Subject: kick-off, bare airframe for a radio-controlled quadcopter

Our model flying club needs a quadcopter frame that members can fit out, fly, break and mend. We make about 50 a year in the club workshop, which has plain woodworking machines. Materials and bought parts should cost under 12 euros a frame.

Members bring the equipment:
- four 28 mm outrunner motors, each on a cross mount with four M3 holes on a 33 mm circle
- 203 mm propellers, giving 5 N each
- a battery of 105 x 34 x 25 mm and 0.22 kg
- a 50 mm square flight board, stuck down on foam pads
- four speed controllers 50 mm long, which need the propellers' airflow
- a wiring bundle up to 10 mm thick, kept near the centre and clear of the propellers

The craft flies with two rotors ahead and weighs 0.8 kg complete.

Targets:
- Bare frame under 200 g.
- At least 50 mm between neighbouring propeller tips.
- The bare frame lies flat in a 500 x 500 mm storage box, 110 mm deep.
- At least 20 mm of air under the battery and its fastening, measured before the landing gear takes load.
- It survives a 4 g landing without the battery striking the ground, and a 50 N upward knock at the outer end of any rotor's support.
- The battery comes off without tools.
- After a crash, one rotor's support can be replaced with a screwdriver and a spanner, and the rest of the frame is reused.
- It flies from damp grass, and nothing may shake loose.

Members drill their own motor holes. The first frame goes to the Saturday building group, so assembly has to work with two hands and a vice.

---

The propellers set the plan. With 203 mm blades and 50 mm between tips, neighbouring rotor axes need 253 mm, so each must stand at least 179 mm from the centre. I take 191 mm. That gives 191 x 1.414 = 270 mm between axes and 67 mm between tips. With a mount reaching 18.5 mm past the axis, the span is 419 mm, which leaves room in the box.

**What breaks an arm**

Flight hardly loads the structure. The knock does: 50 N at a tip 209.5 mm out. A cross cut from one 3 mm plywood sheet is the cheapest layout, but an arm 37 mm wide has a section modulus of 37 x 3² / 6 = 56 mm³. If its free length starts 75 mm out, the knock makes 50 x 134.5 / 56 = about 120 MPa, and it snaps. One snapped arm also scraps the whole cross. Two long sticks crossing at the centre need half-lap notches, and one break then costs two rotor mounts. So I use four separate sticks, clamped between two plates.

Each stick is held by two M3 through-screws, 18 and 57 mm from the centre. The weakest section is at the outer screw, where a 2.8 mm hole leaves 9.9 mm of a 12.7 mm square stick: 9.9 x 12.7² / 6 = 266 mm³. The knock gives 50 x 152.5 / 266 = 29 MPa. Clear dry spruce breaks near 65 MPa. A 9.5 mm stick would see 76 MPa and fail. Full thrust makes only 5 x 134 / 266 = 2.5 MPa. Carbon tube would also be strong enough, but it costs much more. Four 202 mm arms come from one 914 mm length of spruce.

**The hub**

If the screws alone carry the knock's couple over their 39 mm pitch, the inner one sees 50 x 152.5 / 39 = 196 N and the outer one 246 N. Under a bare M3 nut that is about 20 MPa on the plywood. A 9 mm washer brings it down to about 5 MPa, so washers go on both faces. I tighten to 0.2 N m, which gives roughly 0.2 / (0.2 x 0.003) = 330 N, enough to keep the joint closed while it is fresh. That torque needs a trial on scrap, because it also presses the wood. Wood creeps and shrinks, so the trial must also show whether more than 246 N is left after some weeks. Thread lock guards against the rotors' shaking.

The plates are 3 mm plywood. Aluminium at even half that thickness would weigh about 111 g a pair against 46 g, and would take the frame past 200 g. Each plate is a 119 mm square with its corners along the arms, clipped 75 mm from the centre. That supports the sticks well past the outer screws, and the propellers still pass 14.5 mm clear of the plate. The sticks start 7.5 mm from the centre, so their corners miss each other by 1.6 mm.

Between the sticks lie four open bays, 12.7 mm high, which take the 10 mm wiring bundle. The price of this layout is that the bundle cannot cross the centre through the 1.6 mm gaps. It goes from bay to bay under the sticks, just outside the hub.

**Motors**

Each motor stands on a 37 mm square plywood pad, glued to the stick and flush with its tip. The builder turns the cross mount 45 degrees to the arm. Its holes then fall 11.7 mm each way from the axis, beside the 12.7 mm stick and 6.8 mm from the pad's edges. Thrust pulls on over 400 mm² of glue, about 0.01 MPa.

A wet glued pad slides about, so two beech dowels locate it. They stop in blind holes in the stick and end 0.7 mm short of the motor face, so they can neither lift the pad nor touch the mount.

**Battery and ground**

The battery hangs under the hub on a plywood tray, 126 x 35 mm, at 45 degrees to the arms, so it lines up with flight. Strapping it straight to the lower plate would put it on the screw ends, which stand 5.5 mm proud. Two 9.5 mm square cedar spacers lift the tray over them and leave 4 mm. The 1.5 mm hook-and-loop strap runs through that space and opens by hand. The spacers also have dowels, stopped in blind holes in the tray and ending 0.5 mm short of the lower plate's inner face.

An 82 mm tray would be long enough for the spacers, but the battery would overhang it by 11.5 mm at each end, and only strap friction would stop it sliding lengthwise. A battery lost in flight falls on whoever is below, and so does the craft. So the tray reaches past both ends of the battery and carries a stop at each. The stops are two more of the same spacers, glued and dowelled to the tray's underside 107 mm apart. They cover 9.5 mm of the battery's 25 mm height, which leaves 15.5 mm for its leads.

In a 4 g landing the battery pulls 0.22 x 39.2 = 8.6 N. Taken at mid-span between spacer centres, that bends the tray to 8.6 x 72.5 / 4 / 52.5 = 3 MPa.

From the sticks' underside, the spacers, plates, battery and lapped strap take 43.3 mm. With 20 mm of air the feet must stand 63.3 mm high. Rigid legs would pass the shock into the arms. I use slices of foam pool noodle, 72 mm outside and 30 mm wide, standing on their rims. One cable tie through the bore holds each and draws it 2 mm onto the stick, so it stands 70 mm. A 60 mm noodle would be too low. The tie sits beside the pad's inner edge, and 60 mm of stick remains between hub and foot. A controller goes on top of it, mostly under the propeller, because the wiring bundle crosses below.

**Making fifty a year**

No mould pays at this number. The plates, pads and tray are routed from one thickness of plywood. A laser would cut the outlines, but not the tray's flat-bottomed blind holes or the 0.3 mm lead-ins. Arms and spacers are sawn against a stop and drilled in a jig, dowels are turned from rod, and feet are sliced. Screws, washers, nuts, ties and straps are bought. An M3 x 25 screw passes through 22.7 mm of washers, wood and nut, so 2.3 mm shows.

Pads and tray are glued up first, with waterproof wood glue. Once it has set, all the wood gets two coats of varnish, except where the spacers will be glued to the lower plate. Members varnish the motor holes that they drill. Then the upper plate goes in the vice, and each arm is held beneath it while its two screws are driven down. The holes in the sticks are undersize, so the threads bite and the arm stays put. The cross is turned over and held in the vice by one stick for the lower plate, washers and nuts, then squared and tightened. Tray, strap and feet follow.

To change an arm, the builder lifts the flight board, holds the inner nut with an open spanner through the tray's side, and draws both screws. The arm then slides out. Its foot moves to the new arm with the cable tie still closed. Pressing the foam in further than the 2 mm that the tie draws it slackens the loop, and both slide off over the stick's inner or broken end.

A new pad without motor holes would call for a drill after the crash. So each frame comes with one spare arm, its pad glued on, and the member drills it along with the other four when the frame is fitted out. A second length of spruce gives spares for four frames.

**Check against the brief**

- Mass: met, by an estimate of 178 g. The parts come to 165 g, and varnish on 0.13 m² of wood, at about 100 g/m² dry, adds 13 g.
- Propeller tips: met, 67 mm.
- Box: met, 419 x 419 x 89 mm.
- Air under the strapped battery: met, 26.7 mm with the feet unloaded.
- 4 g landing: the wood is lightly stressed. How far the foam flattens under 7.8 N a foot is to be tested.
- 50 N knock: the stick holds by calculation. The plates and clamped joint are to be tested.
- Motor mount, controllers and wiring bundle: met, with the detour round the hub.
- Flight board: it fits, but four screw heads lie under it, so its foam pads must be thicker than 3.2 mm.
- Battery off without tools: met.
- Arm replacement: met with the spare arm. Its motor holes are already drilled, so the job needs only a screwdriver and a spanner, with fresh thread lock. Refitting the inner nut under the tray is fiddly. Once the spare is used, the next one must be drilled before it is needed.
- Assembly with two hands and a vice: met, since each arm hangs on its own screws before the lower plate goes on.
- Damp grass and shaking: to be tested. Bare end grain would take up water, so the wood is varnished all over, except where glue goes.
- Cost: not costed, so the parts must be priced against the 12 euros before release. Spruce stick, one plywood thickness and noodle slices serve it. The spare arm and the varnish add to it.

Some weak spots stay open. The 3.4 mm plate holes let an arm sit up to 0.6 degrees out of square, and only the clamping holds it after squaring, so the shaking test must check the angle too. A foot on one tie can lean, which lowers the battery. The landing test must include a sideways touchdown, and if the battery strikes, each foot needs a second tie. Each foot also covers about 7% of its propeller's disc; the thrust this costs is to be measured.

design.py (build123d, millimetres) builds the pieces and their assembly, and ends with product, the parts list, where each made piece names the folder of its shop programs. Its other words: bodies: what moves as one, the first standing still; joins: how the copies of a body hold; joints: a tree, each at 0 in the pose drawn; holds_by: the pair that keeps a setting, or hand, or load; flexible: thin and springy; order: each copy with the way it comes from, and how far; show: about six seconds of the product at work; flexes: a piece that bends as the hinge; in_place: wound, tied or threaded where it sits; yearly: how many are made in a year; spec: the ratings, loads, sizes and flows of such a product; drives: what moves each axis; tools: tool points with their payload.

FILE: design.py
"""Quadcopter frame: four sticks between two plywood plates, with foam feet and a battery tray.

The bare frame lies on its back, on its screw heads: in flight, -z is up.
"""
from math import cos, radians, sin, sqrt, tan

from build123d import *


# Stock and fits
PLY = 3  # all flat pieces come from one sheet of pale plywood
SCREW_HOLE = 3.4  # in the plates: ISO 273 medium clearance for M3
GRIP_HOLE = 2.8  # in the sticks: the crests of an M3 bite into the spruce, so a screw stays in before it has its nut
LEAD_IN = 0.3  # chamfer on the dowels' ends, and where a screw or dowel enters
DOWEL_HOLE = 4  # pairs of dowels locate the glued faces, which carry the load
GLUE_PLAY = 0.1
DOWEL_D = DOWEL_HOLE - GLUE_PLAY
DOWEL_END_ROOM = 0.5  # a dowel that stops on a blind hole's floor ends at least this far inside an open hole
DRILL_POINT = 118
POINT_SLOPE = 1 / tan(radians(DRILL_POINT / 2))

# Hub
PLATE_SIDE = 119
PLATE_ACROSS = 150  # across opposite clipped corners
SCREW_RADII = (18, 57)  # two screws to an arm, from the frame's centre
ARM_ANGLES = (0, 90, 180, 270)

# Arms and motor pads
STICK = 12.7
ARM_L = 202
ARM_ROOT = 7.5  # the four sawn ends clear each other's corners by 1.6 mm
ARM_TIP = ARM_ROOT + ARM_L
PAD = 37  # takes the cross mount of a 28 mm outrunner
ROTOR_R = ARM_TIP - PAD / 2  # frame's centre to a rotor's axis
PAD_DOWEL_PITCH = 18
PAD_DOWEL_L = 11
PAD_DOWEL_SEAT = (DOWEL_HOLE / 2 - DOWEL_D / 2 + LEAD_IN) * POINT_SLOPE  # its chamfered end sinks so far into the drill's point
ARM_DOWEL_DEPTH = PAD_DOWEL_L + DOWEL_END_ROOM - PLY  # a long dowel still ends short of the motor's face

# Battery tray
TRAY_ANGLE = 45  # between two arms
TRAY_W = 35  # as wide as a three-cell 2200 mAh pack
TRAY_HOLE = 12
TRAY_HOLE_PITCH = 48
SPACER = 9.5  # 3/8 inch square stick
SPACER_PITCH = 72.5  # both spacers lie wholly on the lower plate
BATTERY_ROOM = 107  # between the stops, for a battery 105 long
STOP_PITCH = BATTERY_ROOM + SPACER  # the stops are two more spacers, on the battery's side of the tray
TRAY_L = STOP_PITCH + SPACER
TRAY_DOWEL_PITCH = 18
TRAY_DOWEL_DEPTH = 2  # blind, in the battery plate: its flat floor is the dowel's stop
TRAY_DOWEL_L = TRAY_DOWEL_DEPTH + SPACER + PLY - DOWEL_END_ROOM  # the free end lies in a through hole of the lower plate

FOOT_D = 72
FOOT_BORE = 24
FOOT_W = 30
FOOT_WALL = (FOOT_D - FOOT_BORE) / 2
FOOT_SQUEEZE = 2  # the tie draws the foam onto the stick

# Cable tie 2.5 x 200
TIE_W = 2.5
TIE_T = 1
TIE_HEAD_L = 5
TIE_HEAD_W = 4.7
TIE_HEAD_H = 3.6
TIE_SLOT_W = 3.1
TIE_BOW = 12  # bend over the foot's rim
TIE_BEND = 2  # bend into the bore
TIE_GAP = 0.25  # the tie runs beside the pad's inner edge
FOOT_R = ARM_TIP - PAD - TIE_GAP - TIE_W / 2

# Hook-and-loop strap
STRAP_W = 15
STRAP_T = 1.5
STRAP_HEAD_W = 25
STRAP_HEAD_L = 14
STRAP_SHOULDER = 4
STRAP_CORNER = 3
STRAP_SLOT_L = 18
STRAP_SLOT_W = 4
STRAP_SLOT_AT = 10  # from the head's end
LOOP_R = 18  # inside the slack loop, which is drawn tight round a battery
LOOP_Y = 21  # its centre, from the middle of the tray
EDGE_R = 3.5  # round the battery plate's edge
EDGE_Y = -16.5
KNEE_R = 12  # between the head and the lap
HEAD_SLOPE = 64
LAP_SLOPE = 30
TAIL_OPEN = 155  # peeled right back, down to the lower plate
HOOK_DEPTH = 0.2  # the hooks sink into the pile

# ISO 7045 M3x25 with a captive washer to ISO 10644, ISO 7093 M3, ISO 4032 M3
THREAD = 3
PITCH = 0.5
SCREW_L = 25
SCREW_HEAD_D = 5.6  # pan head
SCREW_HEAD_H = 2.4
SCREW_CROWN_D = 3.2
SCREW_RIM_H = 1.1
SCREW_POINT = 0.35
NECK_D = 2.65  # unthreaded under the head, where the captive washer turns
NECK_L = 1.5
CAPTIVE_HOLE = 2.75  # smaller than the thread
RECESS_W = 0.7
RECESS_DEPTH = 1.6
RECESS_SLOPE = 60
WASHER_D = 9
WASHER_HOLE = 3.2
WASHER_T = 0.8
NUT_AF = 5.5
NUT_H = 2.4
NUT_CHAMFER = 30

# The stack, from the table up
Z_UPPER = SCREW_HEAD_H + WASHER_T  # the plate that is on top in flight, and the pads
Z_ARM = Z_UPPER + PLY
Z_PAD_DOWEL = Z_ARM + ARM_DOWEL_DEPTH + PAD_DOWEL_SEAT - PAD_DOWEL_L
Z_LOWER = Z_ARM + STICK
Z_SPACER = Z_LOWER + PLY
Z_TRAY = Z_SPACER + SPACER
Z_TRAY_DOWEL = Z_TRAY + TRAY_DOWEL_DEPTH - TRAY_DOWEL_L
Z_STOP = Z_TRAY + PLY
Z_STOP_DOWEL = Z_STOP + SPACER - TRAY_DOWEL_L  # flush with the stop; the other end stands 1.5 mm out of the tray, in free space
Z_FOOT = Z_LOWER + FOOT_D / 2 - FOOT_SQUEEZE

ON_BASE = (Align.CENTER, Align.CENTER, Align.MIN)


def turned(x, y, angle):
    a = radians(angle)
    return x * cos(a) - y * sin(a), x * sin(a) + y * cos(a)


SCREW_SPOTS = [turned(r, 0, a) for a in ARM_ANGLES for r in SCREW_RADII]
PAD_DOWEL_SPOTS = [(side * PAD_DOWEL_PITCH / 2, 0) for side in (-1, 1)]
SPACER_DOWEL_SPOTS = [(0, side * TRAY_DOWEL_PITCH / 2) for side in (-1, 1)]
TRAY_DOWEL_SPOTS = [(end * SPACER_PITCH / 2, y) for end in (-1, 1) for _, y in SPACER_DOWEL_SPOTS]
STOP_DOWEL_SPOTS = [(end * STOP_PITCH / 2, y) for end in (-1, 1) for _, y in SPACER_DOWEL_SPOTS]
PLATE_DOWEL_SPOTS = [turned(x, y, TRAY_ANGLE) for x, y in TRAY_DOWEL_SPOTS]
TRAY_HOLE_SPOTS = [(end * TRAY_HOLE_PITCH / 2, 0) for end in (-1, 1)]
ARM_SCREW_SPOTS = [(r - ARM_ROOT, 0) for r in SCREW_RADII]
ARM_DOWEL_SPOTS = [(ROTOR_R - ARM_ROOT + x, y) for x, y in PAD_DOWEL_SPOTS]


def mouths(piece):
    """The rims of the holes in the face z = 0, where screws and dowels enter."""
    return piece.faces().sort_by(Axis.Z)[0].edges().filter_by(GeomType.CIRCLE)


def make_centre_plate():
    with BuildPart() as plate:
        with BuildSketch():
            Rectangle(PLATE_SIDE, PLATE_SIDE, rotation=45)
            Rectangle(PLATE_ACROSS, PLATE_ACROSS, mode=Mode.INTERSECT)  # clips the corners
        extrude(amount=PLY)
        with Locations(*SCREW_SPOTS):
            Hole(SCREW_HOLE / 2)
        with Locations(*PLATE_DOWEL_SPOTS):  # in both plates, which are alike
            Hole(DOWEL_HOLE / 2)
        chamfer(plate.edges().filter_by(GeomType.CIRCLE), LEAD_IN)  # both faces: screws enter by one, the tray's dowels by the other
    return plate.part


def make_arm():
    point = DOWEL_HOLE / 2 * POINT_SLOPE
    with BuildPart() as arm:
        with BuildSketch(Plane.YZ):
            Rectangle(STICK, STICK, align=(Align.CENTER, Align.MIN))
        extrude(amount=ARM_L)
        with Locations(*ARM_SCREW_SPOTS):
            Hole(GRIP_HOLE / 2)
        with Locations(*ARM_DOWEL_SPOTS):  # blind, under the pad
            Hole(DOWEL_HOLE / 2, ARM_DOWEL_DEPTH)
            with Locations((0, 0, ARM_DOWEL_DEPTH)):
                Cone(DOWEL_HOLE / 2, 0, point, align=ON_BASE, mode=Mode.SUBTRACT)
        chamfer(mouths(arm), LEAD_IN)
    return arm.part


def make_motor_pad():
    """The face z = 0, with the lead-ins, goes over the dowels onto the stick; the other face takes the motor."""
    with BuildPart() as pad:
        with BuildSketch():
            Rectangle(PAD, PAD)
        extrude(amount=PLY)
        with Locations(*PAD_DOWEL_SPOTS):  # over the stick
            Hole(DOWEL_HOLE / 2)
        chamfer(mouths(pad), LEAD_IN)
    return pad.part


def make_battery_plate():
    with BuildPart() as plate:
        with BuildSketch():
            Rectangle(TRAY_L, TRAY_W)
        extrude(amount=PLY)
        with Locations(*TRAY_DOWEL_SPOTS):  # blind, over the spacers
            Hole(DOWEL_HOLE / 2, TRAY_DOWEL_DEPTH)
        with Locations(*STOP_DOWEL_SPOTS):  # through, over the stops
            Hole(DOWEL_HOLE / 2)
        chamfer(mouths(plate), LEAD_IN)
        with Locations(*TRAY_HOLE_SPOTS):
            Hole(TRAY_HOLE / 2)
    return plate.part


def make_tray_spacer():
    with BuildPart() as spacer:
        with BuildSketch(Plane.XZ):
            Rectangle(SPACER, SPACER, align=(Align.CENTER, Align.MIN))
        extrude(amount=TRAY_W / 2, both=True)
        with Locations(*SPACER_DOWEL_SPOTS):
            Hole(DOWEL_HOLE / 2)
        chamfer(mouths(spacer), LEAD_IN)
    return spacer.part


def make_dowel(length):
    with BuildPart() as dowel:
        with BuildSketch():
            Circle(DOWEL_D / 2)
        extrude(amount=length)
        chamfer(dowel.edges().filter_by(GeomType.CIRCLE), LEAD_IN)
    return dowel.part


def make_pad_dowel():
    return make_dowel(PAD_DOWEL_L)


def make_tray_dowel():
    return make_dowel(TRAY_DOWEL_L)


def make_foam_foot():
    with BuildPart() as foot:
        with BuildSketch(Plane.XZ):
            Circle(FOOT_D / 2)
            Circle(FOOT_BORE / 2, mode=Mode.SUBTRACT)
        extrude(amount=FOOT_W / 2, both=True)
    return foot.part


def make_cable_tie():
    """Closed round the stick (z = 0 to STICK) and the foot's wall, with its tail cut off."""
    bore = STICK + FOOT_WALL - FOOT_SQUEEZE
    half = [(STICK / 2, 0), (FOOT_W / 2, STICK), (FOOT_W / 2, bore)]
    with BuildPart() as tie:
        with BuildSketch(Plane.YZ) as band:
            with BuildSketch(mode=Mode.PRIVATE) as bundle:
                Polygon(*half, *[(-y, z) for y, z in reversed(half)], align=None)
                fillet(bundle.vertices().group_by(Axis.Y)[1], TIE_BOW)
                fillet(bundle.vertices().group_by(Axis.Y)[-1], TIE_BEND)
            add(offset(bundle.sketch, TIE_T, mode=Mode.PRIVATE))
            add(bundle.sketch, mode=Mode.SUBTRACT)
        extrude(amount=TIE_W / 2, both=True)
        with BuildSketch(Plane((0, FOOT_W / 2 - TIE_T / 2, bore), (1, 0, 0), (0, 1, 0))):  # ratchet head, at the bore's mouth
            RectangleRounded(TIE_HEAD_W, TIE_HEAD_L, TIE_T / 2)
        extrude(amount=TIE_HEAD_H)
        mouth = Plane(tie.faces().sort_by(Axis.Y)[-1].center(), (1, 0, 0), (0, 1, 0))
        with BuildSketch(mouth):  # the slot round the tail
            Rectangle(TIE_SLOT_W, 2 * TIE_T)
        extrude(amount=-TIE_T, mode=Mode.SUBTRACT)
        with BuildSketch(mouth.offset(-TIE_T)):  # the tail, cut flush
            Rectangle(TIE_W, TIE_T)
        extrude(amount=TIE_T)
    return tie.part


def on_bend(centre, radius, slope):
    """The point of a bend at which the strap rises at that slope."""
    return centre + Vector(turned(0, radius, slope))


# The strap's bends, seen along the tray; z = 0 is the face of the battery plate that the strap bears on.
LAYER = STRAP_T - HOOK_DEPTH
LOOP_C = Vector(LOOP_Y, LOOP_R)
EDGE_C = Vector(EDGE_Y, EDGE_R)
HEAD_LINE = Axis(on_bend(EDGE_C, EDGE_R - LAYER - KNEE_R, HEAD_SLOPE), Vector(turned(1, 0, HEAD_SLOPE)))
LAP_LINE = Axis(on_bend(LOOP_C, LOOP_R - KNEE_R, LAP_SLOPE), Vector(turned(1, 0, LAP_SLOPE)))
KNEE_C = HEAD_LINE.intersect(LAP_LINE)
TAIL_ROOT = on_bend(EDGE_C, EDGE_R + STRAP_T, HEAD_SLOPE)


def strap_face(centre, radius, slope):
    """The tape's inner face where it leaves a bend: x across it, y along it."""
    return Plane(Plane.YZ.from_local_coords(on_bend(centre, radius, slope)), (1, 0, 0), (0, *turned(0, 1, slope)))


def strap_section(bends):
    """The tape's edge along bends of (centre, inside radius, first slope, last slope), with straights between them."""
    with BuildSketch() as section:
        with BuildLine():
            ends = []
            for out in (0, STRAP_T):
                spots = [[on_bend(c, r + out, slope) for slope in (a, (a + b) / 2, b)] for c, r, a, b in bends]
                for first, middle, last in spots:
                    if first != last:
                        ThreePointArc(first, middle, last)
                for before, after in zip(spots, spots[1:]):
                    Line(before[-1], after[0])
                ends.append((spots[0][0], spots[-1][-1]))
            for inside, outside in zip(*ends):
                Line(inside, outside)
        make_face()
    return section.sketch


def make_battery_strap():
    """The strap's standing part: slotted head, lap, slack loop, and the run under the battery plate."""
    # The run under the battery plate is straight
    start = KNEE_C - HEAD_LINE.direction * STRAP_HEAD_L
    head = [(start, KNEE_R, HEAD_SLOPE, HEAD_SLOPE), (KNEE_C, KNEE_R, HEAD_SLOPE, LAP_SLOPE)]
    loop = [(LOOP_C, LOOP_R, LAP_SLOPE, -180), (EDGE_C, EDGE_R, 180, HEAD_SLOPE)]
    head_face = strap_face(start, KNEE_R, HEAD_SLOPE)
    with BuildPart() as strap:
        with BuildSketch(Plane.YZ):
            add(strap_section(head))
        extrude(amount=STRAP_HEAD_W / 2, both=True)
        with BuildSketch(head_face) as outline:  # the head narrows to the tape over its shoulders
            neck = STRAP_HEAD_L + STRAP_SHOULDER
            half = [(STRAP_HEAD_W / 2, 0), (STRAP_HEAD_W / 2, STRAP_HEAD_L), (STRAP_W / 2, neck), (STRAP_W / 2, 2 * neck)]
            Polygon(*half, *[(-x, y) for x, y in reversed(half)], align=None)
            fillet(outline.vertices().filter_by_position(Axis.Y, 0, neck), STRAP_CORNER)
        extrude(amount=KNEE_R, both=True, mode=Mode.INTERSECT)
        with BuildSketch(Plane.YZ):
            add(strap_section(head + loop))
        extrude(amount=STRAP_W / 2, both=True)
        with BuildSketch(head_face):
            with Locations((0, STRAP_SLOT_AT)):
                SlotOverall(STRAP_SLOT_L, STRAP_SLOT_W)
        extrude(amount=STRAP_T, mode=Mode.SUBTRACT)
    return strap.part


def make_strap_tail():
    """The same strap's free end, whose hooks lie on the pile of the head and the lap."""
    root = (EDGE_C, EDGE_R, HEAD_SLOPE, HEAD_SLOPE)
    knee = (KNEE_C, KNEE_R + LAYER, HEAD_SLOPE, LAP_SLOPE)
    tip = (LOOP_C, LOOP_R + LAYER, LAP_SLOPE, LAP_SLOPE)
    with BuildPart() as tail:
        with BuildSketch(Plane.YZ):
            add(strap_section([root, knee, tip]))
        extrude(amount=STRAP_W / 2, both=True)
        with BuildSketch(strap_face(*tip[:3])):  # round end
            Rectangle(STRAP_W, STRAP_W / 2, align=(Align.CENTER, Align.MAX))
            with Locations((0, -STRAP_W / 2)):
                Circle(STRAP_W / 2, mode=Mode.SUBTRACT)
        extrude(amount=STRAP_T, mode=Mode.SUBTRACT)
    return tail.part


def make_screw():
    with BuildPart() as screw:
        with BuildSketch(Plane.XZ):
            with BuildLine():
                Polyline((SCREW_CROWN_D / 2, SCREW_HEAD_H), (0, SCREW_HEAD_H), (0, -SCREW_L), (THREAD / 2 - SCREW_POINT, -SCREW_L),
                         (THREAD / 2, SCREW_POINT - SCREW_L), (THREAD / 2, -NECK_L), (NECK_D / 2, -NECK_L), (NECK_D / 2, 0),
                         (SCREW_HEAD_D / 2, 0), (SCREW_HEAD_D / 2, SCREW_RIM_H))
                TangentArc((SCREW_HEAD_D / 2, SCREW_RIM_H), (SCREW_CROWN_D / 2, SCREW_HEAD_H), tangent=(0, 1))
            make_face()
        revolve(axis=Axis.Z)
        for plane in (Plane.XZ, Plane.YZ):  # cross recess
            with BuildSketch(plane):
                with Locations((0, SCREW_HEAD_H)):
                    Trapezoid(THREAD, RECESS_DEPTH, RECESS_SLOPE, rotation=180, align=(Align.CENTER, Align.MIN))
            extrude(amount=RECESS_W / 2, both=True, mode=Mode.SUBTRACT)
    return screw.part


def make_washer(hole=WASHER_HOLE):
    with BuildPart() as washer:
        Cylinder(WASHER_D / 2, WASHER_T, align=ON_BASE)
        fillet(washer.edges().filter_by(GeomType.CIRCLE).sort_by(Axis.Z)[-1], WASHER_T / 5)
        Hole(hole / 2)
    return washer.part


def make_captive_washer():
    return make_washer(CAPTIVE_HOLE)


def make_nut():
    corner = NUT_AF / sqrt(3)
    drop = (corner - NUT_AF / 2) * tan(radians(NUT_CHAMFER))
    with BuildPart() as nut:
        with BuildSketch():
            RegularPolygon(corner, 6)
        extrude(amount=NUT_H)
        with BuildSketch(Plane.XZ):
            Polygon((THREAD / 2, 0), (NUT_AF / 2, 0), (corner, drop), (corner, NUT_H - drop), (NUT_AF / 2, NUT_H), (THREAD / 2, NUT_H), align=None)
        revolve(axis=Axis.Z, mode=Mode.INTERSECT)
    return nut.part


if __name__ == "__main__":
    plate, arm, pad, tray, spacer = make_centre_plate(), make_arm(), make_motor_pad(), make_battery_plate(), make_tray_spacer()
    pad_dowel, tray_dowel, foot, tie = make_pad_dowel(), make_tray_dowel(), make_foam_foot(), make_cable_tie()
    strap, tail = make_battery_strap(), make_strap_tail()
    screw, captive_washer, washer, nut = make_screw(), make_captive_washer(), make_washer(), make_nut()
    arms = [Rot(0, 0, a) for a in ARM_ANGLES]
    along_tray = Rot(0, 0, TRAY_ANGLE)
    flip = Rot(180, 0, 0)
    assembly = Compound(children=[
        Pos(0, 0, Z_UPPER) * plate,  # Centre plate-1
        Pos(0, 0, Z_LOWER) * plate,  # Centre plate-2
        *[way * Pos(ARM_ROOT, 0, Z_ARM) * arm for way in arms],  # Arm
        *[way * Pos(ROTOR_R, 0, Z_ARM) * flip * pad for way in arms],  # Motor pad
        *[way * Pos(ROTOR_R + x, y, Z_PAD_DOWEL) * pad_dowel for way in arms for x, y in PAD_DOWEL_SPOTS],  # Pad dowel
        *[Pos(x, y, SCREW_HEAD_H) * flip * screw for x, y in SCREW_SPOTS],  # Screw
        *[Pos(x, y, Z_UPPER) * flip * captive_washer for x, y in SCREW_SPOTS],  # Captive washer
        *[Pos(x, y, Z_SPACER) * washer for x, y in SCREW_SPOTS],  # Washer
        *[Pos(x, y, Z_SPACER + WASHER_T) * nut for x, y in SCREW_SPOTS],  # Nut
        *[along_tray * Pos(x, y, z) * tray_dowel for spots, z in ((TRAY_DOWEL_SPOTS, Z_TRAY_DOWEL), (STOP_DOWEL_SPOTS, Z_STOP_DOWEL)) for x, y in spots],  # Tray dowel
        *[along_tray * Pos(end * pitch / 2, 0, z) * spacer for pitch, z in ((SPACER_PITCH, Z_SPACER), (STOP_PITCH, Z_STOP)) for end in (-1, 1)],  # Tray spacer
        along_tray * Pos(0, 0, Z_TRAY) * tray,  # Battery plate-1
        along_tray * Pos(0, 0, Z_TRAY) * strap,  # Battery strap-1
        along_tray * Pos(0, 0, Z_TRAY) * tail,  # Strap tail-1
        *[way * Pos(FOOT_R, 0, Z_FOOT) * foot for way in arms],  # Foam foot
        *[way * Pos(FOOT_R, 0, Z_ARM) * tie for way in arms],  # Cable tie
    ])


def copies(name, first, last):
    return [f"{name}-{n}" for n in range(first, last + 1)]


UP, DOWN = [0, 0, 1], [0, 0, -1]
FOUR = range(1, len(ARM_ANGLES) + 1)
THRUST = 5  # N from each rotor
SHOCK = 4 * 9.81  # m/s2 in a hard landing
FLYING_KG = 0.8
BATTERY_KG = 0.22  # three cells, 2200 mAh
KNOCK = 50  # N on an arm's tip
SCREWS = range(1, len(SCREW_SPOTS) + 1)
SEMS = {"bought": "pan head screw M3 x 25 with captive washer 9 x 0.8, ISO 10644, zinc steel", "material": "mild steel", "finish": "zinc steel"}
STRAP = {"bought": "hook-and-loop strap 15 x 200 with slotted head", "material": "fabric", "finish": "#b80f20 fabric", "flexible": True}

product = {
    "name": "Quadcopter frame",
    "yearly": 50,
    "pieces": {
        "Centre plate": {"folder": "centre_plate", "material": "plywood", "finish": "plywood"},
        "Arm": {"folder": "arm", "material": "spruce", "finish": "spruce"},
        "Motor pad": {"folder": "motor_pad", "material": "plywood", "finish": "plywood"},
        "Pad dowel": {"folder": "pad_dowel", "material": "beech", "finish": "beech"},
        "Battery plate": {"folder": "battery_plate", "material": "plywood", "finish": "plywood"},
        "Tray spacer": {"folder": "tray_spacer", "material": "cedar", "finish": "teak"},
        "Tray dowel": {"folder": "tray_dowel", "material": "beech", "finish": "beech"},
        "Foam foot": {"folder": "foam_foot", "material": "foam", "finish": "#1455c0 foam"},
        "Cable tie": {"bought": "cable tie 2.5 x 200, nylon, 80 N", "material": "pa66", "finish": "#c8c81e plastic", "grams": 0.4, "flexible": True},
        "Battery strap": {**STRAP, "grams": 1.5},
        "Strap tail": {**STRAP, "grams": 0.5},
        "Screw": {**SEMS, "grams": 1.8, "threads": [{"male": True, "d": THREAD, "pitch": PITCH, "from": [0, 0, -NECK_L], "to": [0, 0, -SCREW_L]}]},
        "Captive washer": {**SEMS, "grams": 0.35},
        "Washer": {"bought": "large or penny washer ISO7093 M3, 9 x 0.8, zinc steel", "material": "mild steel", "finish": "zinc steel", "grams": 0.35},
        "Nut": {"bought": "ISO4032 M3", "finish": "zinc steel"},
    },
    "bodies": {"frame": ["Centre plate-1"], "tail": ["Strap tail-1"]},
    "joins": [
        # Waterproof wood glue
        *[[f"Motor pad-{n}", f"Arm-{n}", "glue"] for n in FOUR],
        *[[dowel, f"{piece}-{n}", "glue"] for n in FOUR for dowel in copies("Pad dowel", 2 * n - 1, 2 * n) for piece in ("Motor pad", "Arm")],
        *[[f"Tray spacer-{n}", plate, "glue"] for n in (1, 2) for plate in ("Centre plate-2", "Battery plate-1")],
        *[[dowel, piece, "glue"] for n in (1, 2) for dowel in copies("Tray dowel", 2 * n - 1, 2 * n) for piece in ("Centre plate-2", f"Tray spacer-{n}", "Battery plate-1")],
        # Tray spacers 3 and 4 are the battery's stops
        *[[f"Tray spacer-{n}", "Battery plate-1", "glue"] for n in (3, 4)],
        *[[dowel, piece, "glue"] for n in (3, 4) for dowel in copies("Tray dowel", 2 * n - 1, 2 * n) for piece in (f"Tray spacer-{n}", "Battery plate-1")],
        # Each screw is driven through an undersize hole in its stick, which holds it upright; in flight the nut carries the load
        *[[screw, f"Arm-{n}", "press"] for n in FOUR for screw in copies("Screw", 2 * n - 1, 2 * n)],
        *[[f"Nut-{n}", f"Screw-{n}", "glue"] for n in SCREWS],
        # Each tie is held by its own ratchet, not by a knot
        *[[f"Cable tie-{n}", f"{piece}-{n}", "tie"] for n in FOUR for piece in ("Arm", "Foam foot")],
        # The strap lies in a slack loop round the battery plate, closed by its hooks and not by a knot
        ["Battery strap-1", "Battery plate-1", "tie"],
    ],
    # The frame comes bare: motors, controllers, flight board and battery are the builder's, so it has no drives or cables.
    # What moves on it is the strap's tail, which is peeled off its lap and pressed down again.
    "drives": [],
    "joints": [{"name": "strap tail", "type": "hinge", "on": "frame", "moves": "tail", "range": [0, TAIL_OPEN],
                "at": [*turned(0, TAIL_ROOT.X, TRAY_ANGLE), Z_TRAY + TAIL_ROOT.Y], "axis": [*turned(1, 0, TRAY_ANGLE), 0],
                "flexes": "Strap tail-1", "holds_by": ["Strap tail-1", "Battery strap-1"]}],
    "tools": [{"on": "Battery plate-1", "at": [0, 0, Z_TRAY + PLY], "payload_kg": BATTERY_KG}],
    "order": [
        # Each stick lies with its blind holes up; the dowels go down to the floors, and the pad goes over them, lead-ins first.
        *[{"group": f"arm {n}", "steps": [
            {"put": [f"Arm-{n}"]},
            {"put": copies("Pad dowel", 2 * n - 1, 2 * n), "from": DOWN, "travel": 20},
            {"put": [f"Motor pad-{n}"], "from": DOWN, "travel": 20},
        ]} for n in FOUR],
        # The two stops lie on the bench, and the battery plate lies on them with its blind holes up. One hand holds a stop flush
        # with the plate's end, the other pushes the dowels through the plate and the stop, down to the bench. Then one hand holds
        # a spacer over its blind holes, flush with the plate's sides, and the other pushes the dowels through the spacer, which
        # keeps them upright, down to the floors. Glue sets before a group is moved. Then all the wood is varnished, except where
        # the spacers will be glued to the lower plate.
        {"group": "tray", "steps": [
            {"put": ["Battery plate-1"]},
            {"put": copies("Tray spacer", 3, 4), "from": UP, "travel": 20},
            {"put": copies("Tray dowel", 5, 8), "from": DOWN, "travel": 20},
            *[step for n in (1, 2) for step in (
                {"put": [f"Tray spacer-{n}"], "from": DOWN, "travel": 20},
                {"put": copies("Tray dowel", 2 * n - 1, 2 * n), "from": DOWN, "travel": 20},
            )],
        ]},
        # The upper plate is held in the vice by one edge, flying side up, with both faces free. One hand holds an arm under it,
        # and the other drives that arm's two screws from above until their washers just seat. They then carry the arm.
        {"put": ["Centre plate-1"]},
        *[step for n in FOUR for step in (
            {"put": [f"@arm {n}"], "from": UP, "travel": 30},
            *[{"put": [f"Screw-{k}", f"Captive washer-{k}"], "from": DOWN, "travel": 30} for k in (2 * n - 1, 2 * n)],
        )],
        # The cross is turned over and held by a stick, clear of the bench. The lower plate and washers drop over the eight tips;
        # a socket runs each nut down while the driver holds the head from below.
        {"put": ["Centre plate-2"], "from": UP, "travel": 20},
        {"put": copies("Washer", 1, 8), "from": UP, "travel": 20},
        {"put": copies("Nut", 1, 8), "from": UP, "travel": 20},
        # The tray goes on as one, until its spacers seat. To change an arm later, its inner nut is held with an open spanner through the tray's side.
        {"put": ["@tray"], "from": UP, "travel": 20},
        {"put": ["Battery strap-1", "Strap tail-1"], "in_place": "threaded"},
        {"put": copies("Foam foot", 1, 4), "from": UP, "travel": 20},
        {"put": copies("Cable tie", 1, 4), "in_place": "tied"},
    ],
    "show": [
        {"move": {"strap tail": TAIL_OPEN}, "seconds": 2.5},
        {"move": {"strap tail": TAIL_OPEN}, "seconds": 1},
        {"move": {"strap tail": 0}, "seconds": 2.5},
    ],
    "spec": {
        "size": [2 * ARM_TIP, 2 * ARM_TIP, Z_FOOT + FOOT_D / 2],
        "grams": 178,  # with 13 g of varnish
        "loads": [
            *[{"on": f"Motor pad-{n}", "newtons": THRUST, "way": DOWN} for n in FOUR],
            *[{"on": f"Foam foot-{n}", "newtons": round(SHOCK * FLYING_KG / len(FOUR), 1), "way": DOWN} for n in FOUR],
            {"on": "Battery plate-1", "newtons": round(SHOCK * BATTERY_KG, 1), "way": UP},
            {"on": "Arm-1", "newtons": KNOCK, "way": DOWN, "at": [ARM_TIP, 0, Z_LOWER]},
        ],
    },
}
